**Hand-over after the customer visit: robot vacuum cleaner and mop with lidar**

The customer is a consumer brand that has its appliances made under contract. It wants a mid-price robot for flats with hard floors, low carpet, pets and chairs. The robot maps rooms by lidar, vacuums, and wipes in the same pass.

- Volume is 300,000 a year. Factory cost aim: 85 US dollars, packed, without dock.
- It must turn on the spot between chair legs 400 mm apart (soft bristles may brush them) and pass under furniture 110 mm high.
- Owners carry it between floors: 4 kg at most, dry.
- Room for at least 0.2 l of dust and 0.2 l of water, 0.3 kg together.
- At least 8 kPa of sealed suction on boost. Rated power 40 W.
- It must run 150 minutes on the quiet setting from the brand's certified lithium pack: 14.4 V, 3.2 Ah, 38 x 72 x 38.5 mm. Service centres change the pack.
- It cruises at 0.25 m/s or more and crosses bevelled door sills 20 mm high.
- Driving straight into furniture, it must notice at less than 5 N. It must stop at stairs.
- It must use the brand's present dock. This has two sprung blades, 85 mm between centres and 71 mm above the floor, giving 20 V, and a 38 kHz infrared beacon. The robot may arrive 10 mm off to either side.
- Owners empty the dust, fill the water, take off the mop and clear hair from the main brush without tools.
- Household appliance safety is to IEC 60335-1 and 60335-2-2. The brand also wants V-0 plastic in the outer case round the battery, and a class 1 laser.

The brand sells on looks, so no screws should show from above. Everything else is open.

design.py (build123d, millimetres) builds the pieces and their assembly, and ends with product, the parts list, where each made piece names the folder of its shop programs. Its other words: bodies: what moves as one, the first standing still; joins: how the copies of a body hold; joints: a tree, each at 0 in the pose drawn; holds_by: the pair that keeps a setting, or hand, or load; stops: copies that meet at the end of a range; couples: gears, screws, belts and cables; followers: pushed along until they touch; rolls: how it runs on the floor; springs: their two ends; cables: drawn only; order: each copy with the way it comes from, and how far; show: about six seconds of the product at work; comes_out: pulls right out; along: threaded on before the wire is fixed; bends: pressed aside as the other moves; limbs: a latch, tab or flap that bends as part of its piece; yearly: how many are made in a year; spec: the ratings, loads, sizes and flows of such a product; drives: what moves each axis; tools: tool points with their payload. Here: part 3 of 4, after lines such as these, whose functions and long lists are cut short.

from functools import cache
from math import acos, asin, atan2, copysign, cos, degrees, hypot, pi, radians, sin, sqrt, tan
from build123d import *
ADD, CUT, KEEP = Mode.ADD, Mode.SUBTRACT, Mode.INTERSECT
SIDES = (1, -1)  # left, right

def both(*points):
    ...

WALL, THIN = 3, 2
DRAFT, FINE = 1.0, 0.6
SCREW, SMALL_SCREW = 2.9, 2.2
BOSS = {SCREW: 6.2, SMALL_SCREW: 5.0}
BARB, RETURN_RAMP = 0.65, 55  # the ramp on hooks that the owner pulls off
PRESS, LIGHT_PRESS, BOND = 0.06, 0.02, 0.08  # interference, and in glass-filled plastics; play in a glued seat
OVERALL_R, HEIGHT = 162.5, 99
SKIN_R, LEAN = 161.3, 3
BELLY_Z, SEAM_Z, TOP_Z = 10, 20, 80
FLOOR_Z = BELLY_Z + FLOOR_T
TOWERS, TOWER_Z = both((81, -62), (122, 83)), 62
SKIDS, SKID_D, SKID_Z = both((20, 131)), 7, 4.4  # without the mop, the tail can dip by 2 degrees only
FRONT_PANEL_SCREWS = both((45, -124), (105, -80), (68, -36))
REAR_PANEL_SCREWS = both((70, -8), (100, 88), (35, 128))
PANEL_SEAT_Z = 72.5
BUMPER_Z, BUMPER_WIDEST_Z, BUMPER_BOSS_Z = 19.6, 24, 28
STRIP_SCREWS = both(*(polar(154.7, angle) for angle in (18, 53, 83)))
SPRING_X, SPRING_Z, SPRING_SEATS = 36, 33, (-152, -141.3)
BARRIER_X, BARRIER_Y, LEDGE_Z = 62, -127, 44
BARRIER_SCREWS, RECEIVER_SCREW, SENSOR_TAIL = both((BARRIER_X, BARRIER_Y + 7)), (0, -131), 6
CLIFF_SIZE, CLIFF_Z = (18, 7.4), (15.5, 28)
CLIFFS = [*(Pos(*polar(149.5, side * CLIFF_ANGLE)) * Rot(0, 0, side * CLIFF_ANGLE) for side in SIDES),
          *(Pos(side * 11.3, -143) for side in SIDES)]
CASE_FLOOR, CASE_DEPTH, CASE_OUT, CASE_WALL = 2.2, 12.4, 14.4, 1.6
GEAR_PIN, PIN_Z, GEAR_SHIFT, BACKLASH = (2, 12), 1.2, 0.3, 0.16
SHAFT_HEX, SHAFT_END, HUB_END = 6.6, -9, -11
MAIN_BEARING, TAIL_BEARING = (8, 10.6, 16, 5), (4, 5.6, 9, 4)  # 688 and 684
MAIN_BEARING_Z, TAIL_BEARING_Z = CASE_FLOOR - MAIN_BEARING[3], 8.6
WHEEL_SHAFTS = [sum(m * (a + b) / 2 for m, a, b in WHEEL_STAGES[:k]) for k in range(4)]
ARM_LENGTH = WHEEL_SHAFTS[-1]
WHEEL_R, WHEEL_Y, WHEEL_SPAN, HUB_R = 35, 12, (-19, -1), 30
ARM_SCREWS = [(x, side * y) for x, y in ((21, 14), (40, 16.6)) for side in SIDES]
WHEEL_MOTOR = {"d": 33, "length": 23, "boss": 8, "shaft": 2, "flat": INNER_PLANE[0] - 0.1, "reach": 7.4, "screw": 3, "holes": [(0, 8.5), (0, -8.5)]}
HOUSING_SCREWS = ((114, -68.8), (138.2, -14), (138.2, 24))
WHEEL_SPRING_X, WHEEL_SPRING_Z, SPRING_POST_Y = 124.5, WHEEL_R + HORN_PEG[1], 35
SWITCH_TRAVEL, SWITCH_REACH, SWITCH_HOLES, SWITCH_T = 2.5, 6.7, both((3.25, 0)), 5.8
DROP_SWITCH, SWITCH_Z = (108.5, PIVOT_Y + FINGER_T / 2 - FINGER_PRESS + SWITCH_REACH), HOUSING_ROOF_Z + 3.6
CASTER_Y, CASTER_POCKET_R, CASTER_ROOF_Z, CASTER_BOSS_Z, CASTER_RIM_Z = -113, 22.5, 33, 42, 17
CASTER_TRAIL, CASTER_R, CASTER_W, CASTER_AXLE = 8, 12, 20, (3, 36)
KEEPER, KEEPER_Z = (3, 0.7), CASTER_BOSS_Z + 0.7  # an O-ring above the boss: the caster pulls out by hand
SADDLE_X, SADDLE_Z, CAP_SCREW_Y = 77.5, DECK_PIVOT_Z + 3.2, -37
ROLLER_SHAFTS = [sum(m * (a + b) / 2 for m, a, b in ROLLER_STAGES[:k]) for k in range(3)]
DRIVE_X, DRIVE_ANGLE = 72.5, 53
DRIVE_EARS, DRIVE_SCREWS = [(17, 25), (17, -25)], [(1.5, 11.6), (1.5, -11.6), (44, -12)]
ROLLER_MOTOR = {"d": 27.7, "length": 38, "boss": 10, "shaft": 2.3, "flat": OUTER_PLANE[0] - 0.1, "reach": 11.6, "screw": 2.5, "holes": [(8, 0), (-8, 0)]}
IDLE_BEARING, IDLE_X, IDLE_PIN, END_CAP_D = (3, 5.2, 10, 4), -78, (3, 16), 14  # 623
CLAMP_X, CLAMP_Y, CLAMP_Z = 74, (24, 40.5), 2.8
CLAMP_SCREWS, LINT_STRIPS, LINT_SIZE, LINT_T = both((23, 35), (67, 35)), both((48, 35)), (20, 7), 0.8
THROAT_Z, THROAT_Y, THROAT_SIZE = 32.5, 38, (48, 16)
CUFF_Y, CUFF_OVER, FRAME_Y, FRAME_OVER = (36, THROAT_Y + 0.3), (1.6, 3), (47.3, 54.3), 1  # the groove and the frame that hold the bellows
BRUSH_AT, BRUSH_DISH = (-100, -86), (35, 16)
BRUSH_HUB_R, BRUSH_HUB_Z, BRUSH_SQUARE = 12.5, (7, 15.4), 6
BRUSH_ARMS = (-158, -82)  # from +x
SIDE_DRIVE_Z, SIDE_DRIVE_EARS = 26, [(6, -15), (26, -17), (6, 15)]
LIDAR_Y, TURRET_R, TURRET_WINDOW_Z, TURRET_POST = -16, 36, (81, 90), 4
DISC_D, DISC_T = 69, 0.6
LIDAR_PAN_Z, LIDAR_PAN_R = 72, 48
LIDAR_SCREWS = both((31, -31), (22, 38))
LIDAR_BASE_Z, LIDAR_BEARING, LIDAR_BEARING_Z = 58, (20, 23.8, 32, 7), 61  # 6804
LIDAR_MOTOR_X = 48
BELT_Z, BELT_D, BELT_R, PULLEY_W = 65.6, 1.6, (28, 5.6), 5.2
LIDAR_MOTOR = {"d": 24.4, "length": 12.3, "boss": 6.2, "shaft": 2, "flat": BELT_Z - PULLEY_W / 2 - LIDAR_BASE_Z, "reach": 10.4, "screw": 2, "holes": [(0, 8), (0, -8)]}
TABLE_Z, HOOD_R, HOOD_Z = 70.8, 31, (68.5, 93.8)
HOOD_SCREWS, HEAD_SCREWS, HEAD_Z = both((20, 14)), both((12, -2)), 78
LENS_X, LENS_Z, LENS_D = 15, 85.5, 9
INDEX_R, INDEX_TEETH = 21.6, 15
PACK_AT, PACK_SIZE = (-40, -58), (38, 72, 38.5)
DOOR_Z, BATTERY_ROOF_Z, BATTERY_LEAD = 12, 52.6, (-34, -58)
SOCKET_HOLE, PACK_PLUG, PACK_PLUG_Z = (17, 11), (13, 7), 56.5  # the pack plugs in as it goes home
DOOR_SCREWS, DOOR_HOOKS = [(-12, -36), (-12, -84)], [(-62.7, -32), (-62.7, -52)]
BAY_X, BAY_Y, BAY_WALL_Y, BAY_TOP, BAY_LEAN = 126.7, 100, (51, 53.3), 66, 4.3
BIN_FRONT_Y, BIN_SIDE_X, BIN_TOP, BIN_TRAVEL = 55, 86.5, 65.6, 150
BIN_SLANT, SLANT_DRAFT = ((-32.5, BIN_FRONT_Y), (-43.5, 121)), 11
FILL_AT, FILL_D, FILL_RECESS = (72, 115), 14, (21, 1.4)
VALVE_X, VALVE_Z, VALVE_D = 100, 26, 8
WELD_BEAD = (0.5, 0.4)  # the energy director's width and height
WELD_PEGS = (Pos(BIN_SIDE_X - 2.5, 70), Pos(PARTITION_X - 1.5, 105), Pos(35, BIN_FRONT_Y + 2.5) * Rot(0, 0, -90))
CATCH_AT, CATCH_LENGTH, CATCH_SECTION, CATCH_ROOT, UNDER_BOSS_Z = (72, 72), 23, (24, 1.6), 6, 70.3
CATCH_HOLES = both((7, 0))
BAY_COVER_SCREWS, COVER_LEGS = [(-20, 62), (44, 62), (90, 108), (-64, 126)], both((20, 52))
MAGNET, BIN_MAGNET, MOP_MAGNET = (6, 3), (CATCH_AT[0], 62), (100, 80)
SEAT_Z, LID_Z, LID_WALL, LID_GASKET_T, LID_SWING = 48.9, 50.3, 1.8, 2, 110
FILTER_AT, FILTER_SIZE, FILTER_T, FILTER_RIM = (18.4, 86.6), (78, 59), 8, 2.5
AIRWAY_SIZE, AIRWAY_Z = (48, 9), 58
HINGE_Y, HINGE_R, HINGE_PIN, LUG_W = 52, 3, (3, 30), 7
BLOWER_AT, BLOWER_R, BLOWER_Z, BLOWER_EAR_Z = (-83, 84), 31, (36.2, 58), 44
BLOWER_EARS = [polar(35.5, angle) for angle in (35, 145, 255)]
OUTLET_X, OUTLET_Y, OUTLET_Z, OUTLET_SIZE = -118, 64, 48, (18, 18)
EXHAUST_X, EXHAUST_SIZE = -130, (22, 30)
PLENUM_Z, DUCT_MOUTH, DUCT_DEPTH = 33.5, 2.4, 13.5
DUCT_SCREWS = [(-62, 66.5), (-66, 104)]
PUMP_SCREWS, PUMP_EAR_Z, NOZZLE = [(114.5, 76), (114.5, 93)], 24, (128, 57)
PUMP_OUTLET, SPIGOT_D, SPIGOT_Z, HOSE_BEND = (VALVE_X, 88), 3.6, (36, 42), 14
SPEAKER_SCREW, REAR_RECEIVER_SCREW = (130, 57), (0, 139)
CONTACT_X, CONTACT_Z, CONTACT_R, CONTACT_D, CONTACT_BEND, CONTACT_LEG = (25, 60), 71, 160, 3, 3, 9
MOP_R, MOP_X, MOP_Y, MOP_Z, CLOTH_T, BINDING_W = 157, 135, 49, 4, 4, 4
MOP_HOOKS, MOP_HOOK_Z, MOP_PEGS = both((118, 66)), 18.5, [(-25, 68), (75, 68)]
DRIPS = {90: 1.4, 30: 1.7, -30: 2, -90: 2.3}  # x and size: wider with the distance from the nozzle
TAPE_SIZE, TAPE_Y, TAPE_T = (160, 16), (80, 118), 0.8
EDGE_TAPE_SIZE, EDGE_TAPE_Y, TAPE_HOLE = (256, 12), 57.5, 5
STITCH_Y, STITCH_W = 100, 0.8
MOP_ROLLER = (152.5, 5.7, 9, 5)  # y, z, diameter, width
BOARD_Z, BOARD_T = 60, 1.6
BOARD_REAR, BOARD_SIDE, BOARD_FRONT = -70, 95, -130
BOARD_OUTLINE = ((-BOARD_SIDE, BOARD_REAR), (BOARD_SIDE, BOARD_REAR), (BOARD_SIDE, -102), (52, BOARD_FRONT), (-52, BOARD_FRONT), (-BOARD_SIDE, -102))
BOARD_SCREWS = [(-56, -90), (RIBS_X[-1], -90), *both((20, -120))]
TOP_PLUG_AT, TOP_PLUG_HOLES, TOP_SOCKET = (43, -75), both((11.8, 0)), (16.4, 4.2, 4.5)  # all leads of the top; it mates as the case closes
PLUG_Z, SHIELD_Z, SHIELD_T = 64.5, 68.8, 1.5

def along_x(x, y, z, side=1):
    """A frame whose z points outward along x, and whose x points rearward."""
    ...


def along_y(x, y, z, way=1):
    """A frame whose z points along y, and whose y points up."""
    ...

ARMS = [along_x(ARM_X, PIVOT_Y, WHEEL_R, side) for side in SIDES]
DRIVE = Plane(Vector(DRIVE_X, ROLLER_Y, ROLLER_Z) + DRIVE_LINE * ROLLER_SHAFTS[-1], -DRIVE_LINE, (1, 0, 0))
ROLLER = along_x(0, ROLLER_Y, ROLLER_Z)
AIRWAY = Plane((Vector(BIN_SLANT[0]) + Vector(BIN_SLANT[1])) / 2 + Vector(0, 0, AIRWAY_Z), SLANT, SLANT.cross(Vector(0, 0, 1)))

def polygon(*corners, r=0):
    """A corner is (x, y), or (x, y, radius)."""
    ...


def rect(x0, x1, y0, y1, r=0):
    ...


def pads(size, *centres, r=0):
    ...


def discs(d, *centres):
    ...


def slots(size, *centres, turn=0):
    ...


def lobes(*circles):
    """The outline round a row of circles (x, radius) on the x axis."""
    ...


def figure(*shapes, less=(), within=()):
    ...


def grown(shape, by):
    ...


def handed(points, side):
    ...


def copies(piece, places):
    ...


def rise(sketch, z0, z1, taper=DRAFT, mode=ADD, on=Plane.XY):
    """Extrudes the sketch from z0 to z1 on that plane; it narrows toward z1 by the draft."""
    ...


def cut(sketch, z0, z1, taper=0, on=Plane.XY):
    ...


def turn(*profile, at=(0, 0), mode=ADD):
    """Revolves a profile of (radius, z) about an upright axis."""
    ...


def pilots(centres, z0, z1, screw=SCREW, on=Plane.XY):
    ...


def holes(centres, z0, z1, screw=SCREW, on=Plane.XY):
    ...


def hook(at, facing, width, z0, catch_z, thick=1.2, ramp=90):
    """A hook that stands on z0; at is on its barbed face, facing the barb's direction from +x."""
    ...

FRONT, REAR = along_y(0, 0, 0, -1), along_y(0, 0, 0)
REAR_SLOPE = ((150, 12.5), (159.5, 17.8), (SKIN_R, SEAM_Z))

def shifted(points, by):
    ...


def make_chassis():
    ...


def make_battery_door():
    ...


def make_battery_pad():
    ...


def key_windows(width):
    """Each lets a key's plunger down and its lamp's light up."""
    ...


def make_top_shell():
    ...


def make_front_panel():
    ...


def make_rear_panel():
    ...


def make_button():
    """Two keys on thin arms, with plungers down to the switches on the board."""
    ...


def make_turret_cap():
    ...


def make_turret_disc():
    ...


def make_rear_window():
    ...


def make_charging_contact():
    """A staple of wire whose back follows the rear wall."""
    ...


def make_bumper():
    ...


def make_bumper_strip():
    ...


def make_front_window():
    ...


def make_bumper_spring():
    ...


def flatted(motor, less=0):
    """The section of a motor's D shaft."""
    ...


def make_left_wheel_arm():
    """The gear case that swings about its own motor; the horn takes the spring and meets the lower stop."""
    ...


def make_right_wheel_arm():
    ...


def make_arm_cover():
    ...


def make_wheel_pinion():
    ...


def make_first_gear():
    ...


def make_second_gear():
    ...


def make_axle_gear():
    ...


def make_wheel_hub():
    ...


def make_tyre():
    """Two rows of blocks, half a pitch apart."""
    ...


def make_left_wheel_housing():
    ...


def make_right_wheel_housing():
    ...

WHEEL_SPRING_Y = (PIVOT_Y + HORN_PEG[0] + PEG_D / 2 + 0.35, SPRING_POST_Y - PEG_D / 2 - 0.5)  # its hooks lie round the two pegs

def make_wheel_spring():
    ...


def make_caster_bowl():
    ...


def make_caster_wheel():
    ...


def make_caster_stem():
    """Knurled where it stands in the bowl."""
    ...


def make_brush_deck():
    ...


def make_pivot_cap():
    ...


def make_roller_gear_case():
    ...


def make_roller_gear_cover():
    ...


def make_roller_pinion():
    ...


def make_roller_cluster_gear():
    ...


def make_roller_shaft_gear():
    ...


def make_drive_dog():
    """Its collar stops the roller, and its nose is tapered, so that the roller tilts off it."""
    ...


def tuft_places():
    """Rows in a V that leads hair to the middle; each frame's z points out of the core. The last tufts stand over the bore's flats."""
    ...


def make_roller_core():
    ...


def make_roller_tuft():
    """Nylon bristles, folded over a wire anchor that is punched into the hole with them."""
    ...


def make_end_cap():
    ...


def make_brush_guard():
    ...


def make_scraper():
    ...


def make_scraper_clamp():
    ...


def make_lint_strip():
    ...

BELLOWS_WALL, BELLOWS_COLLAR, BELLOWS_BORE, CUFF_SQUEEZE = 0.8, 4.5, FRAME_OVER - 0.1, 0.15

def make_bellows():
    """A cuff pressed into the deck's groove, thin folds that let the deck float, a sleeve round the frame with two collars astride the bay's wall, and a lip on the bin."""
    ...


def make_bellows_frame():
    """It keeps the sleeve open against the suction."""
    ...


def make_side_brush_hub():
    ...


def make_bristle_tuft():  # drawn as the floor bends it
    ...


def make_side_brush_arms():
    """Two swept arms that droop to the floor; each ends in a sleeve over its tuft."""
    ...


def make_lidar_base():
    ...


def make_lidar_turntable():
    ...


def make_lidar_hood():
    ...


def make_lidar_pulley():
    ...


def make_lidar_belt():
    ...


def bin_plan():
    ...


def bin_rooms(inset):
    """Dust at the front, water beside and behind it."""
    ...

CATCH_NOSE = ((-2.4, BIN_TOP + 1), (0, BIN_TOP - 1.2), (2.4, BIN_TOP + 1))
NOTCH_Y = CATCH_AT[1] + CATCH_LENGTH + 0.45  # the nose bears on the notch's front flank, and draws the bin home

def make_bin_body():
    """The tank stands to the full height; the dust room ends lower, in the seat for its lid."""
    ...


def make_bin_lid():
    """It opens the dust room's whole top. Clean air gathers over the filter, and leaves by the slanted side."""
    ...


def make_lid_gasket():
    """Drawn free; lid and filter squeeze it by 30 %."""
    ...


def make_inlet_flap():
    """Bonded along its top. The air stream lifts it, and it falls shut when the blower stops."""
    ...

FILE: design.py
def make_bin_base():
    """An energy director runs round both rooms. It is drawn as moulded, into the body's rim; in the weld it melts into the step beside it."""
    def rims(inset):
        return [figure(room, within=[discs(2 * (SKIN_R - inset))]) for room in bin_rooms(inset)]

    floor, (bead_w, bead_h) = FLOOR_Z + THIN, WELD_BEAD
    _, (r1, z1), _ = REAR_SLOPE
    r0 = 151.8  # where the chassis's slope reaches the bin's underside
    with BuildPart() as rooms:
        for plan in bin_rooms(THIN + 0.3):
            rise(plan, SEAM_Z, floor, 3)
        rise(polygon((-122, 104), (-106, 104), (-90, 119), (-110, 119)), SEAM_Z, floor, 3)
        turn((0, floor), (r0 - 0.5, floor), (r1 - 1.5, z1 + 1.4), (SKIN_R - 2.5, SEAM_Z), (0, SEAM_Z), mode=KEEP)
    with BuildPart() as base:
        rise(figure(bin_plan(), polygon((0.3 - BAY_X, BAY_Y + 0.5), (-104, BAY_Y + 0.5), (-82, 122), (0.3 - BAY_X, 122))), SEAM_Z, FLOOR_Z)
        turn((0, FLOOR_Z), (r0, FLOOR_Z), *REAR_SLOPE[1:], (0, SEAM_Z), mode=KEEP)
        add(rooms.part, mode=CUT)
        # Energy director, its step, and three pegs that locate the body for welding
        for outer, inner in zip(rims(THIN - 0.1 - bead_w), rims(THIN - 0.1)):
            rise(figure(outer, less=[inner]), SEAM_Z, SEAM_Z + bead_h, 30)
            cut(inner, SEAM_Z, SEAM_Z - bead_h)
        for on in map(Plane, WELD_PEGS):
            rise(rect(-1.6, 0.8, -5, 5), floor, SEAM_Z, FINE, on=on)
            rise(rect(-1.4, 0, -4.8, 4.8), SEAM_Z, SEAM_Z + 3, 0, on=on)
    return base.part


def make_bay_cover():
    """Shuts the wiring and the blower off from the bin's bay."""
    low, back = BAY_TOP + 0.2, BIN_SLANT[1][1]
    gaps = [rect(*(CATCH_AT[0] + side * (CATCH_SECTION[0] / 2 + 1) for side in SIDES), CATCH_AT[1] - 5, NOTCH_Y + 3.5, 1), rect(-16, 16, REAR_RECEIVER_SCREW[1] - SENSOR_TAIL - 1, 170, 1)]
    with BuildPart() as cover:
        rise(figure(polygon((-36, BAY_WALL_Y[0]), (BIN_SIDE_X + 2, BAY_WALL_Y[0]), (BIN_SIDE_X + 2, BAY_Y - 4), (170, BAY_Y - 4), (170, 170), (-170, 170), (-170, back - 9), (-46, back - 9)),
                    within=[discs(2 * 147)], less=gaps), low, low + THIN, 0)
        rise(rect(-84, -47, back - 3.2, back - 0.6), low, SEAM_Z + 1, FINE)
        rise(pads((7, 2), *COVER_LEGS), low, THROAT_Z + THROAT_SIZE[1] / 2 + FRAME_OVER + BELLOWS_WALL, FINE)  # they keep the bellows down in its slot
        rise(discs(9, *BAY_COVER_SCREWS), low + THIN, UNDER_BOSS_Z, 5)
        cut(discs(5.4, *BAY_COVER_SCREWS), low, UNDER_BOSS_Z - 1.6)
        holes(BAY_COVER_SCREWS, low, UNDER_BOSS_Z, SMALL_SCREW)
    return cover.part


def make_fill_plug():
    """Its pin hole lets air in as the water is drawn."""
    r, cap = FILL_D / 2, FILL_RECESS[1]
    with BuildPart() as plug:
        turn((0.65, cap - 0.1), (FILL_RECESS[0] / 2 - 0.8, cap - 0.1), (FILL_RECESS[0] / 2 - 0.8, 0), (r + 0.2, 0), (r + 0.2, -THIN - 0.1), (r + 0.6, -THIN - 0.3),
             (r - 0.3, -4.2), (r - 1.8, -4.2), (r - 1.7, -0.2), (0.65, -0.2))
    return plug.part


def make_tank_valve():
    """A bought slit valve, with its lips as the pump's inlet holds them open."""
    r = VALVE_D / 2
    with BuildPart() as valve:
        turn((2.4, -1.2), (r + 2, -1.2), (r + 2, 0), (r + 0.2, 0), (r + 0.2, 2.3), (r + 0.8, 2.5), (r - 0.6, 4.2), (2.6, 7.5), (1.8, 7.5), (1.8, 0))
    return valve.part


def make_bin_catch():
    """A leaf whose nose drops into the bin's roof; it lets go at a pull of about 23 N."""
    top, (width, thick), nose = UNDER_BOSS_Z, CATCH_SECTION, shifted(CATCH_NOSE, (CATCH_LENGTH, 0))
    with BuildPart() as catch:
        rise(polygon((-4, top - thick), (CATCH_ROOT, top - thick), *nose, (nose[-1][0], BIN_TOP + 1.9), (CATCH_ROOT, top), (-4, top)), -width / 2, width / 2, 0, on=Plane.YZ)
        holes(CATCH_HOLES, top - THIN, top, SMALL_SCREW)
    return catch.part


# ---------------------------------------------------------------- air ducts

DUCT_FLOOR = Plane((AIRWAY.origin.X, AIRWAY.origin.Y, 0), AIRWAY.z_dir, (0, 0, 1))  # x away from the bin
DUCT_TOP = BAY_TOP - 0.1


def duct_form(inset):
    eye, half = DUCT_FLOOR.to_local_coords(Vector(BLOWER_AT)), AIRWAY_SIZE[0] / 2 + 5 - inset
    with BuildPart() as form:
        rise(rect(DUCT_MOUTH - 0.3 + inset, DUCT_DEPTH - inset, -half, half, 2.5 - inset), FLOOR_Z, DUCT_TOP - inset, FINE, on=DUCT_FLOOR)
        rise(figure(polygon((10, 3.5 - half), (eye.X, eye.Y - 19 + inset), (eye.X, eye.Y + 19 - inset), (10, half - 3.5)), discs(38.6 - 2 * inset, (eye.X, eye.Y))),
             FLOOR_Z, PLENUM_Z - inset, FINE, on=DUCT_FLOOR)
    return form.part


def make_intake_duct():
    with BuildPart() as duct:
        add(duct_form(0))
        add(duct_form(1.8), mode=CUT)
        rise(discs(BOSS[SMALL_SCREW], *DUCT_SCREWS), PLENUM_Z - 1, FLOOR_Z, FINE)
        pilots(DUCT_SCREWS, FLOOR_Z, FLOOR_Z + 8, SMALL_SCREW)
        cut(discs(24, BLOWER_AT), PLENUM_Z - THIN, PLENUM_Z)
        cut(pads(AIRWAY_SIZE, r=2), DUCT_MOUTH, DUCT_MOUTH + 2.5, SLANT_DRAFT, AIRWAY)
    return duct.part


GASKET_T = 4  # drawn free; squeezed by about a third
FILTER_GASKET = ((AIRWAY_SIZE[0] + 6.4, AIRWAY_SIZE[1] + 6.2), AIRWAY_SIZE)
BLOWER_GASKET = (35, 24)


def make_filter_gasket():
    with BuildPart() as gasket:
        rise(figure(pads(FILTER_GASKET[0], r=2), less=[pads(FILTER_GASKET[1], r=2)]), 0, GASKET_T, 0)
    return gasket.part


def make_blower_gasket():
    with BuildPart() as gasket:
        rise(figure(discs(BLOWER_GASKET[0]), less=[discs(BLOWER_GASKET[1])]), 0, GASKET_T, 0)
    return gasket.part


OUTLET = along_x(-OUTLET_X, OUTLET_Y, OUTLET_Z, -1)


def make_exhaust_duct():
    """A diffuser from the blower's outlet to the foam behind the right grille."""
    length, (w, h) = OUTLET_X - EXHAUST_X, OUTLET_SIZE
    rows = ((-6.5, w + BOND, h + BOND), (0, w + BOND, h + BOND), (length, EXHAUST_SIZE[0] - 3.2, EXHAUST_SIZE[1] - 3.2))
    with BuildPart() as duct:
        loft([Plane.XY.offset(z) * pads((a + 3.2 + min(z, 0) / 20, b + 3.2 + min(z, 0) / 20), r=3.6).face() for z, a, b in rows], ruled=True)
        loft([Plane.XY.offset(z) * pads((a, b), r=2).face() for z, a, b in rows], ruled=True, mode=CUT)
    return duct.part


FOAM_T = 6


def make_exhaust_foam():
    with BuildPart() as foam:
        rise(pads(EXHAUST_SIZE, r=3), 0, FOAM_T, 0)
    return foam.part


# ---------------------------------------------------------------- mop

def mop_plan(inset, half=MOP_X):
    r, x = MOP_R - inset, half - inset
    with BuildSketch() as plan:
        Circle(r)
        add(rect(-x, x, MOP_Y + inset, 170), mode=KEEP)
        fillet([corner for corner in plan.vertices() if abs(abs(corner.X) - x) < 0.01], 14 - inset)
    return plan.sketch


def make_mop_plate():
    floor, top = MOP_Z + 2.5, BELLY_Z - 0.1
    y, z, d, width = MOP_ROLLER
    with BuildPart() as plate:
        rise(mop_plan(0), top, MOP_Z, 12)
        cut(figure(mop_plan(2.6), less=[pads((18.4, 30), (0, y + 6), r=2)]), top, floor, 12)
        # The pump's bursts fill a gutter, whose four holes end on the cloth; ribs stiffen the plate
        rise(figure(rect(min(DRIPS) - 6, NOZZLE[0] + 3.4, NOZZLE[1] - 3.6, NOZZLE[1] + 3.6, 3), less=[rect(min(DRIPS) - 4.6, NOZZLE[0] + 2, NOZZLE[1] - 2.2, NOZZLE[1] + 2.2, 1.6)]), floor, top)
        rise(pads((1.4, 66), *((x, NOZZLE[1] + 36) for x in (-75, -25, 25, 75))), floor, top)
        rise(discs(4, *MOP_PEGS), floor, FLOOR_Z - 0.4, FINE)
        cut(figure(*(discs(d, (x, NOZZLE[1])) for x, d in DRIPS.items())), MOP_Z, floor)
        cut(figure(pads([size + 0.6 for size in TAPE_SIZE], *((0, y) for y in TAPE_Y)), slots([size + 0.6 for size in EDGE_TAPE_SIZE], (0, EDGE_TAPE_Y))), MOP_Z, MOP_Z + TAPE_T)
        rise(discs(MAGNET[0] + 3.2, MOP_MAGNET), floor, top)
        cut(discs(MAGNET[0] + BOND, MOP_MAGNET), top, top - MAGNET[1])
        cut(discs(SKID_D + 1, *SKIDS), MOP_Z, floor)
        for x, hook_y in MOP_HOOKS:
            cut(pads((12.4, 1.8), (x, hook_y + 0.78)), MOP_Z, floor)
            hook((x, hook_y), 90, 12, floor, MOP_HOOK_Z - 0.03, ramp=RETURN_RAMP)
        # Fork and keyhole slot for the roller's pin
        cut(pads((width + 0.6, 20), (0, y + 10 - d / 2 - 0.6)), MOP_Z, top, DRAFT)
        cut(figure(discs(GEAR_PIN[0], (y, z)), rect(y - 0.8, y + 0.8, MOP_Z - 1, z)), -GEAR_PIN[1] / 2 - 0.2, GEAR_PIN[1] / 2 + 0.2, on=Plane.YZ)
    return plate.part


def make_mop_roller():
    _, _, d, width = MOP_ROLLER
    with BuildPart() as roller:
        turn((GEAR_PIN[0] / 2 + 0.1, -width / 2), (d / 2 - 0.05, -width / 2, 1), (d / 2, 0), (d / 2 - 0.05, width / 2, 1), (GEAR_PIN[0] / 2 + 0.1, width / 2))
    return roller.part


def cloth_plan(inset):
    """It ends short of the roller."""
    return figure(mop_plan(inset, MOP_X + 6), less=[discs(2 * (9 + inset), (0, MOP_ROLLER[0] + 3))])


def make_mop_cloth():  # drawn as the floor presses it: free, its pile stands 1 mm higher
    with BuildPart() as cloth:
        rise(cloth_plan(2 + BINDING_W), 0, CLOTH_T, 0)
    return cloth.part


def make_mop_binding():
    with BuildPart() as binding:
        rise(figure(cloth_plan(2), less=[cloth_plan(2 + BINDING_W)]), 0, CLOTH_T, 0)
    return binding.part


def make_mop_tape():
    with BuildPart() as tape:
        rise(pads(TAPE_SIZE), 0, TAPE_T, 0)
    return tape.part


def make_edge_tape():
    """It holds the cloth's leading edge, and is punched under the drips."""
    with BuildPart() as tape:
        rise(figure(slots(EDGE_TAPE_SIZE, (0, EDGE_TAPE_Y)), less=[discs(TAPE_HOLE, *((x, NOZZLE[1]) for x in DRIPS))]), 0, TAPE_T, 0)
    return tape.part


def make_mop_stitching():
    with BuildPart() as thread:
        rise(figure(pads((2 * MOP_R, STITCH_W), (0, STITCH_Y)), within=[cloth_plan(2.5 + BINDING_W)]), -0.03, 0.5, 0)
    return thread.part


# ---------------------------------------------------------------- main board

def make_main_board():
    with BuildPart() as board:
        rise(polygon(*BOARD_OUTLINE), 0, BOARD_T, 0)
        cut(discs(2.7, *BOARD_SCREWS), 0, BOARD_T)
    return board.part


def make_board_shield():
    top, foot = BOARD_Z + BOARD_T, 1.2
    bay = [(BATTERY_LEAD[0] + x, y, 2) for x, y in ((-8, -82), (-8, -87.5), (8, -87.5), (8, -82))]  # round the pack's socket
    plan = polygon(*handed([(73, -82), (73, -113), (50, -130)], 1), *handed([(50, -130), (73, -113), (73, -82)], -1), *bay, r=4)
    with BuildPart() as shield:
        rise(plan, SHIELD_Z - 2.8, SHIELD_Z)
        cut(grown(plan, -SHIELD_T), SHIELD_Z - 2.8, SHIELD_Z - SHIELD_T, DRAFT)
        rise(discs(7.8, *BOARD_SCREWS), SHIELD_Z - SHIELD_T, top)
        cut(discs(5.2, *BOARD_SCREWS), SHIELD_Z, top + foot, DRAFT)
        holes(BOARD_SCREWS, top, top + foot, SMALL_SCREW)
        cut(key_windows(5), SHIELD_Z, SHIELD_Z - SHIELD_T)
        cut(pads((20, 6), (0, BOARD_FRONT)), SHIELD_Z - 2.8, SHIELD_Z - SHIELD_T)  # over the radio module
    return shield.part


# ---------------------------------------------------------------- bought parts

def pan_screw(d, length, head, height, point):
    with BuildPart() as screw:
        turn((0, -length), (d / 2 - point[0], -length), (d / 2, point[1] - length), (d / 2, 0), (head / 2, 0), (head / 2, height * 0.5), (head * 0.3, height), (0, height))
        cut(figure(pads((head * 0.5, d * 0.22)), pads((d * 0.22, head * 0.5))), height, height * 0.35)
    return screw.part


@cache
def tapping_screw(d, length):
    return pan_screw(d, length, 1.9 * d, 0.83 * d, (0.4 * d, 0.8 * d))


@cache
def metric_screw(d, length):
    head, height = {2: (4, 1.6), 2.5: (5, 2.1), 3: (5.6, 2.4)}[d]  # ISO 7045
    return pan_screw(d, length, head, height, (0.12 * d, 0.12 * d))


SUNK_LENGTH = 7.5


def make_countersunk_screw():
    with BuildPart() as screw:
        turn((0, -SUNK_LENGTH), (0.3, -SUNK_LENGTH), (1.1, 1.5 - SUNK_LENGTH), (1.1, -1.2), (2.2, -0.15), (2.2, 0), (0, 0))
        cut(figure(pads((2.4, 0.5)), pads((0.5, 2.4))), 0, -0.8)
    return screw.part


@cache
def dowel(d, length):
    with BuildPart() as pin:
        turn((0, 0), (0.4 * d, 0), (d / 2, d / 10), (d / 2, length - d / 10), (0.4 * d, length), (0, length))
    return pin.part


@cache
def bearing_ring(sizes, outer):
    bore, inner_d, outer_d, width = sizes
    with BuildPart() as ring:
        if outer:
            turn((inner_d / 2 + 0.05, 0.25), (outer_d / 2 - 1, 0.25), (outer_d / 2 - 1, 0), (outer_d / 2 - 0.3, 0), (outer_d / 2, 0.3), (outer_d / 2, width - 0.3),
                 (outer_d / 2 - 0.3, width), (outer_d / 2 - 1, width), (outer_d / 2 - 1, width - 0.25), (inner_d / 2 + 0.05, width - 0.25))
        else:
            turn((bore / 2, 0), (inner_d / 2, 0), (inner_d / 2, width), (bore / 2, width))
    return ring.part


def motor_can(motor):
    """Can, magnets and end bell of a brushed motor; its face is z = 0."""
    r, length, shaft = motor["d"] / 2, motor["length"], motor["shaft"] / 2 + 0.04
    with BuildPart() as can:
        turn((shaft, 1.8), (motor["boss"] / 2, 1.8), (motor["boss"] / 2, 0), (r, 0, 0.8), (r, -length, 0.5), (shaft, -length), (shaft, 2.5 - length),
             (0.72 * r, 2.5 - length), (0.72 * r, -3.6), (shaft, -3.6))
        cut(discs(motor["screw"], *motor["holes"]), 0, -3)
        rise(pads((0.5, 2.5), *both((r - 3, 0))), -length, -length - 2, 0)
    return can.part


def motor_rotor(motor, encoder=False):
    r, length = motor["d"] / 2, motor["length"]
    with BuildPart() as rotor:
        rise(discs(motor["shaft"]), motor["flat"], -length - (5.5 if encoder else 0), 0)
        rise(flatted(motor), motor["flat"], motor["reach"], 0)
        rise(discs(1.44 * r - 0.8), -3.9, 2.8 - length, 0)
        if encoder:
            rise(discs(13), -length - 3.8, -length - 5.8, 0)
    return rotor.part


def make_wheel_motor():
    length = WHEEL_MOTOR["length"]
    with BuildPart() as motor:
        add(motor_can(WHEEL_MOTOR))
        rise(figure(discs(30), less=[discs(4)]), -length - 2, -length - 3.2, 0)  # the encoder's board, with two Hall sensors and its two sockets
        rise(pads((2, 3), (8.5, 0), (-8.5, 0)), -length - 3.2, -length - 5.5, 0)
        rise(pads((12, 4), (0, 10), (0, -10)), -length - 3.2, -length - 6.5, 0)
    return motor.part


def make_side_gearmotor():
    with BuildPart() as unit:
        rise(lobes((0, 10), (21, 13)), 0, 11, 0)
        for x, y in SIDE_DRIVE_EARS:
            rise(slots((abs(y) + 3.5, 7), (x, y * (abs(y) + 3.5) / abs(y) / 2), turn=90), 0, THIN, 0)
        rise(discs(22, (21, 0)), 11, 29, 0)
        rise(discs(6, (21, 0)), 29, 30.5, 0)
        holes(SIDE_DRIVE_EARS, 0, THIN)
        cut(discs(9.1), 0, 1.5)
        cut(discs(18), 1.5, 6)
    return unit.part


def make_side_gearmotor_output():
    with BuildPart() as output:
        rise(discs(17.4), SIDE_DRIVE_Z + 1.6, SIDE_DRIVE_Z + 5.9, 0)
        rise(discs(9), SIDE_DRIVE_Z + 1.6, BRUSH_HUB_Z[1], 0)
        rise(pads((BRUSH_SQUARE, BRUSH_SQUARE)), BRUSH_HUB_Z[1], BRUSH_HUB_Z[0] + 4.1, 0)
        cut(discs(3), BRUSH_HUB_Z[0], BRUSH_HUB_Z[0] + 12)
    return output.part


def make_blower():
    """Scroll with the inlet below and the outlet toward the right grille; stator, steel plate and driver on top."""
    low, high = BLOWER_Z
    outlet = Plane((0, OUTLET_Y - BLOWER_AT[1], OUTLET_Z), (0, 1, 0), (-1, 0, 0))
    reach = BLOWER_AT[0] - OUTLET_X
    with BuildPart() as blower:
        turn((0, low), (BLOWER_R - 3, low), (BLOWER_R - 3, low + 2), (BLOWER_R - 1, low + 2, 1), (BLOWER_R - 1, high, 7), (0, high))
        rise(pads(OUTLET_SIZE, r=2), 0, reach, 0, on=outlet)
        for x, y in BLOWER_EARS:
            rise(lobes((0, 6), (hypot(x, y), 3.6)).moved(Rot(0, 0, degrees(atan2(y, x)))), BLOWER_EAR_Z, BLOWER_EAR_Z + THIN, 0)
        rise(discs(30), high, high + 3, 0)
        rise(pads((30, 30), r=5), high + 3, high + 4.5, 0)
        rise(pads((6, 12), (9, 0)), high + 4.5, high + 8, 0)
        turn((0, low), (11, low), (11, low + 2), (BLOWER_R - 3, low + 4), (BLOWER_R - 3, high - 4), (12, high - 3), (12, high), (1.55, high), (1.55, high + 4.5), (0, high + 4.5), mode=CUT)
        cut(pads((OUTLET_SIZE[0] - 3, OUTLET_SIZE[1] - 3), r=1), 10, reach, on=outlet)
        holes(BLOWER_EARS, BLOWER_EAR_Z, BLOWER_EAR_Z + THIN)
    return blower.part


def make_blower_impeller():
    low, high = BLOWER_Z
    with BuildPart() as impeller:
        turn((0, low + 7), (3, low + 8), (6, low + 12), (25.5, low + 12), (25.5, low + 13.2), (11.5, low + 13.2), (11.5, high - 0.3), (1.5, high - 0.3), (1.5, high + 4.5), (0, high + 4.5))
        rise(figure(*(polygon((10, 0), (23, 9.6), (22.4, 10.3), (9.6, 0.8)).moved(Rot(0, 0, 40 * k)) for k in range(9))), low + 12, low + 4.5, 0)
    return impeller.part


def make_water_pump():
    on = along_y(VALVE_X, 0, VALVE_Z)
    with BuildPart() as pump:
        rise(discs(17), 56, 74, 0, on=on)
        rise(pads((19, 19), r=3), 74, BAY_Y - 2, 0, on=on)
        rise(discs(4), BAY_Y - 2, BAY_Y + 9, 0, on=on)
        rise(discs(SPIGOT_D, PUMP_OUTLET), VALVE_Z, SPIGOT_Z[1], 0)
        rise(figure(*(slots((14, 6.5), (x - 3.75, y)) for x, y in PUMP_SCREWS)), PUMP_EAR_Z, PUMP_EAR_Z + THIN, 0)
        holes(PUMP_SCREWS, PUMP_EAR_Z, PUMP_EAR_Z + THIN)
        cut(discs(2), 87, BAY_Y + 9, on=on)
        cut(discs(1.8, PUMP_OUTLET), VALVE_Z, SPIGOT_Z[1])
    return pump.part


def make_hose():
    """From the pump's outlet over to the spigot above the mop."""
    way = Vector(NOZZLE) - Vector(PUMP_OUTLET)
    with BuildPart() as hose:
        with BuildLine(Plane(PUMP_OUTLET, way.normalized(), way.cross(Vector(0, 0, 1)))) as path:
            crown = SPIGOT_Z[1] + 1 + HOSE_BEND
            FilletPolyline((0, SPIGOT_Z[0]), (0, crown), (way.length, crown), (way.length, SEAM_Z + 0.2), radius=HOSE_BEND)
        sweep(figure(discs(5), less=[discs(3)]).face().moved(Pos(*PUMP_OUTLET, SPIGOT_Z[0])), path.wire())
    return hose.part


def make_battery():
    """Four 18650 cells, two by two, under a shrink sleeve, with the protection board at one end."""
    width, length, height = PACK_SIZE
    with BuildPart() as pack:
        rise(pads((width, height), (0, height / 2), r=9), -length / 2, length / 2, 0, on=REAR)
        rise(pads(PACK_PLUG, Vector(BATTERY_LEAD) - Vector(PACK_AT)), height - 3, PACK_PLUG_Z - DOOR_Z, 0)
    return pack.part


def make_battery_socket():
    (w, d), under, over = SOCKET_HOLE, BATTERY_ROOF_Z, BATTERY_ROOF_Z + WALL
    with BuildPart() as socket:
        rise(pads((w + 3, d + 3), r=2), under, under - 1, 0)
        rise(pads((w - 0.3, d - 0.3), r=2), under, PACK_PLUG_Z + 1, 0)
        rise(pads((w + 1, 4)), over + 0.05, over + 1, 0)
        cut(pads([size + 0.2 for size in PACK_PLUG]), under - 1, PACK_PLUG_Z)
        cut(pads((8, 4)), PACK_PLUG_Z, PACK_PLUG_Z + 1)
    return socket.part


def make_filter():
    """Pleats in a frame, whose lip is a tight fit in the lid; the tab at one end pulls it out."""
    (w, d), legs = FILTER_SIZE, 48
    with BuildPart() as cassette:
        rise(pads(FILTER_SIZE, r=1.5), 0, 1.5, 0)
        rise(pads((w - 0.5, d - 0.5), r=1.5), 1.5, FILTER_T, 0)
        cut(pads((w - 4, d - 4)), 0, FILTER_T)
        folds = [((d - 3) * (k / legs - 0.5), 1.6 + (FILTER_T - 2) * (k % 2)) for k in range(legs + 1)]
        rise(polygon(*folds, *((y, z - 1.2) for y, z in reversed(folds))), 1.5 - w / 2, w / 2 - 1.5, 0, on=Plane.YZ)
        rise(pads((5, 14), (-w / 2 - 1.5, d / 5), r=1.5), 1.5, 3, 0)
    return cassette.part


def make_cliff_sensor():
    (length, width), (low, high) = CLIFF_SIZE, CLIFF_Z
    with BuildPart() as sensor:
        rise(pads(CLIFF_SIZE, r=1), low - 1, high, 0)
        rise(pads((length + 3, width), r=1), high, high + 1.5, 0)
        rise(pads((length + 1.4, 3)), low - 0.05, low - 1, 0)
        cut(discs(4.6, *both((4.2, 0))), low - 1, low + 1)
    return sensor.part


def make_light_barrier():
    with BuildPart() as barrier:
        rise(rect(-6, 6, -3, 7 + SENSOR_TAIL, 1), 0, 1.6, 0)
        rise(pads((12, 6)), 1.6, 12.5, 0)
        cut(pads((5, 6)), 4, 12.5)
        holes([(0, 7)], 0, 1.6, SMALL_SCREW)
    return barrier.part


def receiver(z0, z1):
    with BuildPart() as module:
        rise(rect(-4, 4, -5, SENSOR_TAIL, 1), 0, 1.6, 0)
        rise(rect(-14, 14, -10, -4, 1.5), z0, z1, 0)
        rise(discs(4, *both((8, (z0 + z1) / 2))), 10, 11.5, 0, on=FRONT)
        holes([(0, 0)], 0, 1.6, SMALL_SCREW)
    return module.part


def make_front_receiver():
    return receiver(0, 13)


def make_rear_receiver():
    return receiver(-1.8, 4.6)


def make_speaker():
    with BuildPart() as speaker:
        rise(rect(-3.5, 7, -3.5, 3.5, 1), -1.6, 0, 0)
        rise(rect(5.5, 11.5, -22, 4, 1), -24, 0, 0)
        cut(slots((22, 16), (-9, -12)), 10.7, 11.5, on=Plane.YZ)
        holes([(0, 0)], -1.6, 0, SMALL_SCREW)
    return speaker.part


def make_drop_switch():
    with BuildPart() as switch:
        rise(rect(-6.4, 6.4, -4, 2.5), 0, SWITCH_T, 0)
        cut(rect(-1.3, 1.3, -4, SWITCH_TRAVEL - 2), 1.45, 4.35)
        cut(discs(2.4, *SWITCH_HOLES), 0, SWITCH_T)
    return switch.part


def make_switch_plunger():
    with BuildPart() as plunger:
        rise(rect(-1.25, 1.25, -SWITCH_REACH, -2), 1.5, 4.3, 0)
    return plunger.part


def make_keeper_ring():
    bore, cord = KEEPER
    with BuildPart() as ring:
        Torus((bore + cord) / 2, cord / 2)
    return ring.part


def make_magnet():
    d, height = MAGNET
    with BuildPart() as magnet:
        turn((0, 0), (d / 2 - 0.15, 0), (d / 2, 0.15), (d / 2, height - 0.15), (d / 2 - 0.15, height), (0, height))
    return magnet.part


def make_hall_switch():
    with BuildPart() as switch:
        rise(pads((10, 7), r=1), 0, 1, 0)
        rise(pads((3, 1.4)), 1, 2, 0)
    return switch.part


def top_contacts(size):
    return pads((size, size), *((2 * k - 7, side) for k in range(8) for side in SIDES))


def make_top_socket():
    w, d, height = TOP_SOCKET
    with BuildPart() as socket:
        rise(pads((w, d)), 0, height, 0)
        cut(top_contacts(0.6), height, 1)
    return socket.part


def make_top_plug():
    """Its shroud finds the socket before the pins do; the leads are soldered to its plate."""
    (w, d, height), plate = TOP_SOCKET, UNDER_BOSS_Z - 1.6
    mouth = BOARD_Z + BOARD_T + 1
    with BuildPart() as plug:
        rise(pads((2 * TOP_PLUG_HOLES[0][0] + 6, 8), r=1), plate, UNDER_BOSS_Z, 0)
        rise(pads((w + 2.8, d + 2.8)), plate, mouth, 0)
        cut(pads((w + 0.3, d + 0.3)), mouth, mouth + height - 0.5)
        cut(pads((w + 2, d + 2)), mouth, mouth + 1.2, 35)
        rise(top_contacts(0.5), mouth + height - 0.5, mouth + 0.8, 0)
        holes(TOP_PLUG_HOLES, plate, UNDER_BOSS_Z, SMALL_SCREW)
    return plug.part


def make_range_head():
    """Laser and line sensor on one carrier."""
    with BuildPart() as head:
        rise(rect(-17, 17, -8, 3, 1), HEAD_Z, HEAD_Z + 1.6, 0)
        rise(rect(-21, 21, -19, -7, 1), HEAD_Z, HEAD_Z + 13, 0)
        rise(discs(LENS_D, *both((LENS_X, LENS_Z))), 19, 21.5, 0, on=FRONT)
        holes(HEAD_SCREWS, HEAD_Z, HEAD_Z + 1.6, SMALL_SCREW)
    return head.part


def make_angle_encoder():
    with BuildPart() as encoder:
        rise(pads((5, 5.6), (0, INDEX_R)), TABLE_Z - THIN, LIDAR_BASE_Z + 3, 0)
        cut(pads((5, 2.4), (0, INDEX_R)), LIDAR_BASE_Z, LIDAR_BASE_Z + 6)
    return encoder.part


def coupling_coil(z0, z1):
    with BuildPart() as winding:
        rise(figure(discs(15), less=[discs(5)]), z0, z1, 0)
    return winding.part


# ---------------------------------------------------------------- assembly

FLIP = Rot(180, 0, 0)
LIDAR, CASTER, BRUSH, BLOWER = Pos(0, LIDAR_Y), Pos(0, CASTER_Y), Pos(*BRUSH_AT), Pos(*BLOWER_AT)
CASTER_AXIS = along_x(0, CASTER_Y + CASTER_TRAIL, CASTER_R)
MOP_AXIS = along_x(0, *MOP_ROLLER[:2])
LIDAR_DRIVE = LIDAR * Pos(LIDAR_MOTOR_X, 0, LIDAR_BASE_Z)
ROLLER_SHAFT = DRIVE.location * Pos(ROLLER_SHAFTS[-1], 0)
CORE = ROLLER_SHAFT * Pos(0, 0, -DRIVE_X)
ROLLER_TUFTS = [CORE * place for place in tuft_places()]
LID_AXIS = along_x(0, HINGE_Y, LID_Z)

def downward(points, z, on=Pos()):
    return [on * Pos(x, y, z) for x, y in points]


def upward(points, z, on=Pos()):
    return [place * FLIP for place in downward(points, z, on)]


def on_arms(points, z=0):
    return [place for arm in ARMS for place in downward(points, z, arm.location)]


if __name__ == "__main__":
    origin, axle = [(0, 0)], [(ARM_LENGTH, 0)]
    long_screw, small_screw = tapping_screw(SCREW, 9.5), tapping_screw(SMALL_SCREW, 6.5)
    slim_screw, sunk_screw, gear_pin = tapping_screw(SMALL_SCREW, 9.5), make_countersunk_screw(), dowel(*GEAR_PIN)
    main_bearings = [*on_arms(axle, MAIN_BEARING_Z), ROLLER_SHAFT * Pos(0, 0, MAIN_BEARING_Z)]
    idle = ROLLER.location * Pos(0, 0, IDLE_X)
    contact = make_charging_contact()
    assembly = Compound(children=[
        make_chassis(),  # Chassis-1
        make_top_shell(),  # Top shell-1
        *copies(long_screw, upward(TOWERS, TOWER_Z - THIN)),  # Case screw
        make_front_panel(),  # Front panel-1
        make_rear_panel(),  # Rear panel-1
        *copies(small_screw, upward(FRONT_PANEL_SCREWS + REAR_PANEL_SCREWS, PANEL_SEAT_Z - 1.5)),  # Panel screw
        make_button(),  # Button-1
        LIDAR * make_turret_cap(),  # Turret cap-1
        LIDAR * Pos(0, 0, HEIGHT - DISC_T) * make_turret_disc(),  # Turret disc-1
        make_rear_window(),  # Rear window-1
        *copies(contact, [Pos(0, 0, CONTACT_Z), Pos(0, 0, CONTACT_Z) * Rot(0, 180, 0)]),  # Charging contact
        make_bumper(),  # Bumper-1
        make_front_window(),  # Front window-1
        make_bumper_strip(),  # Bumper strip-1
        *copies(small_screw, upward(STRIP_SCREWS, BUMPER_Z - 1.2)),  # Strip screw
        *copies(make_bumper_spring(), [along_y(side * SPRING_X, SPRING_SEATS[0], SPRING_Z).location for side in SIDES]),  # Bumper spring
        ARMS[0].location * make_left_wheel_arm(),  # Left wheel arm-1
        ARMS[1].location * make_right_wheel_arm(),  # Right wheel arm-1
        *copies(make_arm_cover(), on_arms(origin)),  # Arm cover
        *copies(small_screw, on_arms(ARM_SCREWS, CASE_OUT - 0.9) + downward(DRIVE_SCREWS, CASE_OUT - 0.9, DRIVE.location)),  # Cover screw
        *copies(make_wheel_motor(), on_arms(origin)),  # Wheel motor
        *copies(motor_rotor(WHEEL_MOTOR, True), on_arms(origin)),  # Wheel motor rotor
        *copies(metric_screw(3, 5), on_arms(WHEEL_MOTOR["holes"], CASE_FLOOR)),  # Wheel motor screw, thread lock
        *copies(make_wheel_pinion(), on_arms(origin)),  # Wheel pinion
        *copies(make_first_gear(), on_arms([(WHEEL_SHAFTS[1], 0)])),  # First gear
        *copies(make_second_gear(), on_arms([(WHEEL_SHAFTS[2], 0)])),  # Second gear
        *copies(make_axle_gear(), on_arms(axle)),  # Axle gear
        *copies(gear_pin, on_arms([(x, 0) for x in WHEEL_SHAFTS[1:3]], PIN_Z) + downward([(ROLLER_SHAFTS[1], 0)], PIN_Z, DRIVE.location)),  # Gear pin
        *copies(bearing_ring(MAIN_BEARING, True), main_bearings),  # Main bearing outer ring
        *copies(bearing_ring(MAIN_BEARING, False), main_bearings),  # Main bearing inner ring
        *copies(bearing_ring(TAIL_BEARING, True), on_arms(axle, TAIL_BEARING_Z)),  # Tail bearing outer ring
        *copies(bearing_ring(TAIL_BEARING, False), on_arms(axle, TAIL_BEARING_Z)),  # Tail bearing inner ring
        *copies(make_wheel_hub(), on_arms(axle)),  # Wheel hub
        *copies(make_tyre(), on_arms(axle)),  # Tyre
        *copies(long_screw, [place * FLIP for place in (*on_arms(axle, HUB_END), ROLLER_SHAFT * Pos(0, 0, HUB_END))]),  # Hub screw
        make_left_wheel_housing(),  # Left wheel housing-1
        make_right_wheel_housing(),  # Right wheel housing-1
        *copies(long_screw, downward([*HOUSING_SCREWS, *handed(HOUSING_SCREWS, -1)], WHEEL_R + THIN)),  # Housing screw
        *copies(make_wheel_spring(), [along_y(side * WHEEL_SPRING_X, WHEEL_SPRING_Y[0], WHEEL_SPRING_Z).location for side in SIDES]),  # Wheel spring
        *copies(make_drop_switch(), downward(both(DROP_SWITCH), SWITCH_Z)),  # Wheel drop switch
        *copies(make_switch_plunger(), downward(both(DROP_SWITCH), SWITCH_Z)),  # Switch plunger
        *copies(tapping_screw(SMALL_SCREW, 13), [place for at in both(DROP_SWITCH) for place in downward(SWITCH_HOLES, SWITCH_Z + SWITCH_T, Pos(*at))]),  # Switch screw
        CASTER * make_caster_bowl(),  # Caster bowl-1
        CASTER_AXIS.location * make_caster_wheel(),  # Caster wheel-1
        CASTER_AXIS.location * Pos(0, 0, -CASTER_AXLE[1] / 2) * dowel(*CASTER_AXLE),  # Caster axle-1
        CASTER * make_caster_stem(),  # Caster stem-1
        CASTER * Pos(0, 0, KEEPER_Z) * make_keeper_ring(),  # Caster keeper ring-1
        make_brush_deck(),  # Brush deck-1
        *copies(make_pivot_cap(), downward(both((SADDLE_X, CAP_SCREW_Y)), SADDLE_Z)),  # Pivot cap
        *copies(long_screw, downward(both((SADDLE_X, CAP_SCREW_Y)), SADDLE_Z + THIN)),  # Pivot cap screw
        DRIVE.location * make_roller_gear_case(),  # Roller gear case-1
        DRIVE.location * make_roller_gear_cover(),  # Roller gear cover-1
        *copies(long_screw, downward(DRIVE_EARS, CASE_FLOOR, DRIVE.location)),  # Gear case screw
        DRIVE.location * motor_can(ROLLER_MOTOR),  # Roller motor-1
        DRIVE.location * motor_rotor(ROLLER_MOTOR),  # Roller motor rotor-1
        *copies(metric_screw(2.5, 5), downward(ROLLER_MOTOR["holes"], CASE_FLOOR, DRIVE.location)),  # Roller motor screw, thread lock
        DRIVE.location * make_roller_pinion(),  # Roller pinion-1
        DRIVE.location * Pos(ROLLER_SHAFTS[1], 0) * make_roller_cluster_gear(),  # Roller cluster gear-1
        ROLLER_SHAFT * make_roller_shaft_gear(),  # Roller shaft gear-1
        ROLLER_SHAFT * make_drive_dog(),  # Drive dog-1
        CORE * make_roller_core(),  # Roller core-1
        *copies(make_roller_tuft(), ROLLER_TUFTS),  # Roller tuft
        idle * dowel(*IDLE_PIN),  # Idle pin-1
        idle * bearing_ring(IDLE_BEARING, True),  # Idle bearing outer ring-1
        idle * bearing_ring(IDLE_BEARING, False),  # Idle bearing inner ring-1
        idle * make_end_cap(),  # End cap-1
        make_brush_guard(),  # Brush guard-1
        make_scraper(),  # Scraper-1
        make_scraper_clamp(),  # Scraper clamp-1
        *copies(sunk_screw, upward(CLAMP_SCREWS, CLAMP_Z)),  # Clamp screw
        *copies(make_lint_strip(), downward(LINT_STRIPS, CLAMP_Z + 0.1)),  # Lint strip
        make_bellows(),  # Bellows-1
        make_bellows_frame(),  # Bellows frame-1
        BRUSH * Pos(0, 0, SIDE_DRIVE_Z) * make_side_gearmotor(),  # Side gearmotor-1
        BRUSH * make_side_gearmotor_output(),  # Side gearmotor output-1
        *copies(long_screw, downward(SIDE_DRIVE_EARS, SIDE_DRIVE_Z + THIN, BRUSH)),  # Gearmotor screw
        BRUSH * make_side_brush_hub(),  # Side brush hub-1
        BRUSH * make_side_brush_arms(),  # Side brush arms-1
        *copies(make_bristle_tuft(), [BRUSH * Rot(0, 0, angle) for angle in BRUSH_ARMS]),  # Bristle tuft
        BRUSH * Pos(0, 0, BRUSH_HUB_Z[0] + 2.4) * FLIP * metric_screw(3, 8),  # Side brush screw, thread lock-1
        LIDAR * make_lidar_base(),  # Lidar base-1
        *copies(long_screw, downward(LIDAR_SCREWS, LIDAR_PAN_Z + THIN, LIDAR)),  # Lidar screw
        LIDAR * Pos(0, 0, LIDAR_BEARING_Z) * bearing_ring(LIDAR_BEARING, True),  # Lidar bearing outer ring-1
        LIDAR * Pos(0, 0, LIDAR_BEARING_Z) * bearing_ring(LIDAR_BEARING, False),  # Lidar bearing inner ring-1
        LIDAR * make_lidar_turntable(),  # Lidar turntable-1
        LIDAR * make_lidar_hood(),  # Lidar hood-1
        LIDAR * make_range_head(),  # Lidar range head-1
        *copies(small_screw, downward(HEAD_SCREWS, HEAD_Z + 1.6, LIDAR) + downward(HOOD_SCREWS, HOOD_Z[1], LIDAR)),  # Rotor screw
        LIDAR * make_angle_encoder(),  # Lidar angle encoder-1
        LIDAR * coupling_coil(LIDAR_BASE_Z + THIN, BELT_Z),  # Fixed coupling coil-1
        LIDAR * coupling_coil(BELT_Z + 0.5, TABLE_Z - THIN),  # Turning coupling coil-1
        LIDAR_DRIVE * motor_can(LIDAR_MOTOR),  # Lidar motor-1
        LIDAR_DRIVE * motor_rotor(LIDAR_MOTOR),  # Lidar motor rotor-1
        *copies(metric_screw(2, 4), downward(LIDAR_MOTOR["holes"], THIN, LIDAR_DRIVE)),  # Lidar motor screw, thread lock
        LIDAR * Pos(LIDAR_MOTOR_X, 0) * make_lidar_pulley(),  # Lidar pulley-1
        LIDAR * Pos(0, 0, BELT_Z) * make_lidar_belt(),  # Lidar belt-1
        make_intake_duct(),  # Intake duct-1
        *copies(sunk_screw, upward(DUCT_SCREWS, BELLY_Z)),  # Duct screw
        AIRWAY.offset(DUCT_MOUTH + 0.17 - GASKET_T).location * make_filter_gasket(),  # Filter gasket-1
        BLOWER * Pos(0, 0, PLENUM_Z) * make_blower_gasket(),  # Blower gasket-1
        BLOWER * make_blower(),  # Blower-1
        BLOWER * make_blower_impeller(),  # Blower impeller-1
        *copies(long_screw, downward(BLOWER_EARS, BLOWER_EAR_Z + THIN, BLOWER)),  # Blower screw
        OUTLET.location * make_exhaust_duct(),  # Exhaust duct-1
        OUTLET.offset(OUTLET_X - EXHAUST_X).location * make_exhaust_foam(),  # Exhaust foam-1
        make_bin_body(),  # Bin body-1
        make_bin_base(),  # Bin base-1
        make_inlet_flap(),  # Inlet flap-1
        Pos(0, 0, SEAT_Z) * make_lid_gasket(),  # Lid gasket-1
        make_bin_lid(),  # Bin lid-1
        LID_AXIS.location * Pos(0, 0, -HINGE_PIN[1] / 2) * dowel(*HINGE_PIN),  # Lid pin-1
        Pos(*FILTER_AT, LID_Z) * make_filter(),  # Filter-1
        *copies(make_magnet(), [Pos(*BIN_MAGNET, BIN_TOP - MAGNET[1]), Pos(*MOP_MAGNET, BELLY_Z - 0.1 - MAGNET[1])]),  # Magnet
        *copies(make_hall_switch(), [Pos(*BIN_MAGNET, BAY_TOP + 0.2 + THIN), Pos(*MOP_MAGNET, FLOOR_Z)]),  # Hall switch
        Pos(*FILL_AT, BIN_TOP - FILL_RECESS[1]) * make_fill_plug(),  # Fill plug-1
        along_y(VALVE_X, BAY_Y + 0.55, VALVE_Z).location * make_tank_valve(),  # Tank valve-1
        Pos(*CATCH_AT) * make_bin_catch(),  # Bin catch-1
        make_bay_cover(),  # Bay cover-1
        make_water_pump(),  # Water pump-1
        make_hose(),  # Hose-1
        *copies(long_screw, downward(PUMP_SCREWS, PUMP_EAR_Z + THIN)),  # Pump screw
        make_mop_plate(),  # Mop plate-1
        MOP_AXIS.location * make_mop_roller(),  # Mop roller-1
        MOP_AXIS.location * Pos(0, 0, -GEAR_PIN[1] / 2) * gear_pin,  # Mop roller pin-1
        *copies(make_mop_tape(), [Pos(0, y, MOP_Z) for y in TAPE_Y]),  # Hook and loop tape
        Pos(0, 0, MOP_Z) * make_edge_tape(),  # Edge tape-1
        Pos(0, 0, MOP_Z - CLOTH_T) * make_mop_cloth(),  # Mop cloth-1
        Pos(0, 0, MOP_Z - CLOTH_T) * make_mop_stitching(),  # Mop stitching-1
        Pos(0, 0, MOP_Z - CLOTH_T) * make_mop_binding(),  # Mop binding-1
        Pos(*PACK_AT, DOOR_Z) * make_battery(),  # Battery-1
        Pos(*BATTERY_LEAD) * make_battery_socket(),  # Battery socket-1
        Pos(PACK_AT[0], PACK_AT[1] + 20, BATTERY_ROOF_Z - 3) * make_battery_pad(),  # Battery pad-1
        make_battery_door(),  # Battery door-1
        *copies(long_screw, upward(DOOR_SCREWS, 12.7)),  # Door screw
        Pos(0, 0, BOARD_Z) * make_main_board(),  # Main board-1
        make_board_shield(),  # Board shield-1
        Pos(*TOP_PLUG_AT, BOARD_Z + BOARD_T) * make_top_socket(),  # Top socket-1
        Pos(*TOP_PLUG_AT) * make_top_plug(),  # Top plug-1
        *copies(slim_screw, downward(BOARD_SCREWS, BOARD_Z + BOARD_T + 1.2)),  # Board screw
        *copies(make_cliff_sensor(), CLIFFS),  # Cliff sensor
        *copies(make_light_barrier(), downward(both((BARRIER_X, BARRIER_Y)), LEDGE_Z)),  # Bumper light barrier
        Pos(*RECEIVER_SCREW, LEDGE_Z) * make_front_receiver(),  # Front infrared receiver-1
        *copies(small_screw, downward([*BARRIER_SCREWS, RECEIVER_SCREW], LEDGE_Z + 1.6)),  # Sensor screw
        Pos(*REAR_RECEIVER_SCREW, UNDER_BOSS_Z - 1.6) * Rot(0, 0, 180) * make_rear_receiver(),  # Rear infrared receiver-1
        Pos(*SPEAKER_SCREW, UNDER_BOSS_Z) * make_speaker(),  # Speaker-1
        *copies(small_screw, upward([*shifted(CATCH_HOLES, CATCH_AT), SPEAKER_SCREW, REAR_RECEIVER_SCREW, *BAY_COVER_SCREWS, *shifted(TOP_PLUG_HOLES, TOP_PLUG_AT)], UNDER_BOSS_Z - 1.6)),  # Roof screw
    ])


# ---------------------------------------------------------------- product

WHITE, GLOSS, GREY, BLACK, IVORY = "#ececee plastic", "#f6f6f7 plastic", "#b9bbbd plastic", "#1b1b1d plastic", "#efe9d8 plastic"
SMOKE, POM = "#aeb4c8 plastic", "acetal (POM)"
X, Y, Z, BACK_X, BACK_Y, DOWN = [1, 0, 0], [0, 1, 0], [0, 0, 1], [-1, 0, 0], [0, -1, 0], [0, 0, -1]
HANDS = (("left", 1, 1), ("right", 2, -1))  # name, copy, side

MADE = {
    "PC-ABS V0": {WHITE: ["Chassis", "Top shell", "Battery door"]},
    "PC-ABS": {WHITE: ["Bumper", "Bumper strip", "Turret cap"]},
    "ABS": {WHITE: ["Wheel hub", "Mop plate", "Bay cover"], GREY: ["Brush deck", "Brush guard", "Scraper clamp"],
            BLACK: ["Lidar hood", "Intake duct", "Exhaust duct", "Bellows frame"], "#c4161c plastic": ["Roller core"]},
    "PC": {GLOSS: ["Front panel", "Rear panel", "Button"], "#101012 plastic": ["Front window", "Rear window"], SMOKE: ["Bin body", "Bin base", "Bin lid", "Board shield"]},
    "PA6-GF30": {WHITE: ["Left wheel arm", "Right wheel arm", "Arm cover", "Left wheel housing", "Right wheel housing"]},
    "PBT-GF30": {BLACK: ["Lidar base", "Lidar turntable", "Roller gear case", "Roller gear cover"]},
    "PA6": {IVORY: ["First gear", "Axle gear", "Roller cluster gear"], BLACK: ["Caster wheel", "Side brush hub", "Mop roller"]},
    POM: {IVORY: ["Wheel pinion", "Second gear", "Roller pinion", "Roller shaft gear", "Drive dog", "End cap", "Pivot cap", "Lidar pulley", "Bin catch"],
          WHITE: ["Caster bowl"]},
    "TPE": {"black rubber": ["Tyre"], "#77797b plastic": ["Side brush arms"]},
    "rubber EPDM": {"black rubber": ["Scraper", "Inlet flap"]},
    "silicone": {"#d9dbe0 plastic": ["Fill plug"], "black rubber": ["Bellows"]},  # the plug 50 Shore A, the bellows 30
    "foam": {"#2c2c2e plastic": ["Filter gasket", "Lid gasket", "Blower gasket", "Exhaust foam", "Battery pad"]},
    "fabric": {"#b4b5b7 fabric": ["Mop cloth"]},
    "aluminium 5052-H32": {"aluminium": ["Turret disc"]},
    "brass C260": {"nickel": ["Charging contact"]},
    "cold-heading steel C10C": {"zinc steel": ["Caster stem"]},
    "stainless steel 304": {"stainless steel": ["Bumper spring"]},
    "spring steel": {"zinc steel": ["Wheel spring"]},
    "FR4": {"green": ["Main board"]},
}
STANDARD = {
    "TAPPING 2.9x9.5": ["Case screw", "Hub screw", "Housing screw", "Lidar screw", "Blower screw", "Door screw",
                        "Pivot cap screw", "Gear case screw", "Gearmotor screw", "Pump screw"],
    "TAPPING 2.2x6.5": ["Panel screw", "Strip screw", "Cover screw", "Rotor screw", "Sensor screw", "Roof screw"],
    "TAPPING 2.2x9.5": ["Board screw"], "TAPPING 2.2x13": ["Switch screw"], "ORING 3x0.7": ["Caster keeper ring"],
    "ISO7045 M3x5": ["Wheel motor screw, thread lock"], "ISO7045 M3x8": ["Side brush screw, thread lock"], "ISO7045 M2.5x5": ["Roller motor screw, thread lock"], "ISO7045 M2x4": ["Lidar motor screw, thread lock"],
    "ISO2338 2x12": ["Gear pin", "Mop roller pin"], "ISO2338 3x36": ["Caster axle"], "ISO2338 3x16": ["Idle pin"], "ISO2338 3x30": ["Lid pin"], "MAGNET 6x3": ["Magnet"],
    **{f"BEARING {number}": [f"{name} bearing outer ring", f"{name} bearing inner ring"]
       for name, number in (("Main", 688), ("Tail", 684), ("Idle", 623), ("Lidar", 6804))},
}


def bought(name, finish, grams, material=None, **more):
    return {"bought": name, "finish": finish, "grams": grams, **({"material": material} if material else {}), **more}


def tapped(motor):
    pitch = {2: 0.4, 2.5: 0.45, 3: 0.5}[motor["screw"]]
    return [{"male": False, "d": motor["screw"], "pitch": pitch, "from": [x, y, 0], "to": [x, y, -3]} for x, y in motor["holes"]]


WHEEL_UNIT = "brushed DC motor 520, 14.4 V 3 W, 5 mNm at 4600 rpm, with D shaft, Hall encoder and suppression capacitors"
ROLLER_UNIT = "brushed DC motor RS-385, 14.4 V 10 W, 10 mNm at 9900 rpm, with D shaft and suppression capacitors"
SIDE_UNIT = "geared DC motor 14.4 V 1.5 W, 45:1, 200 rpm, with suppression capacitors"
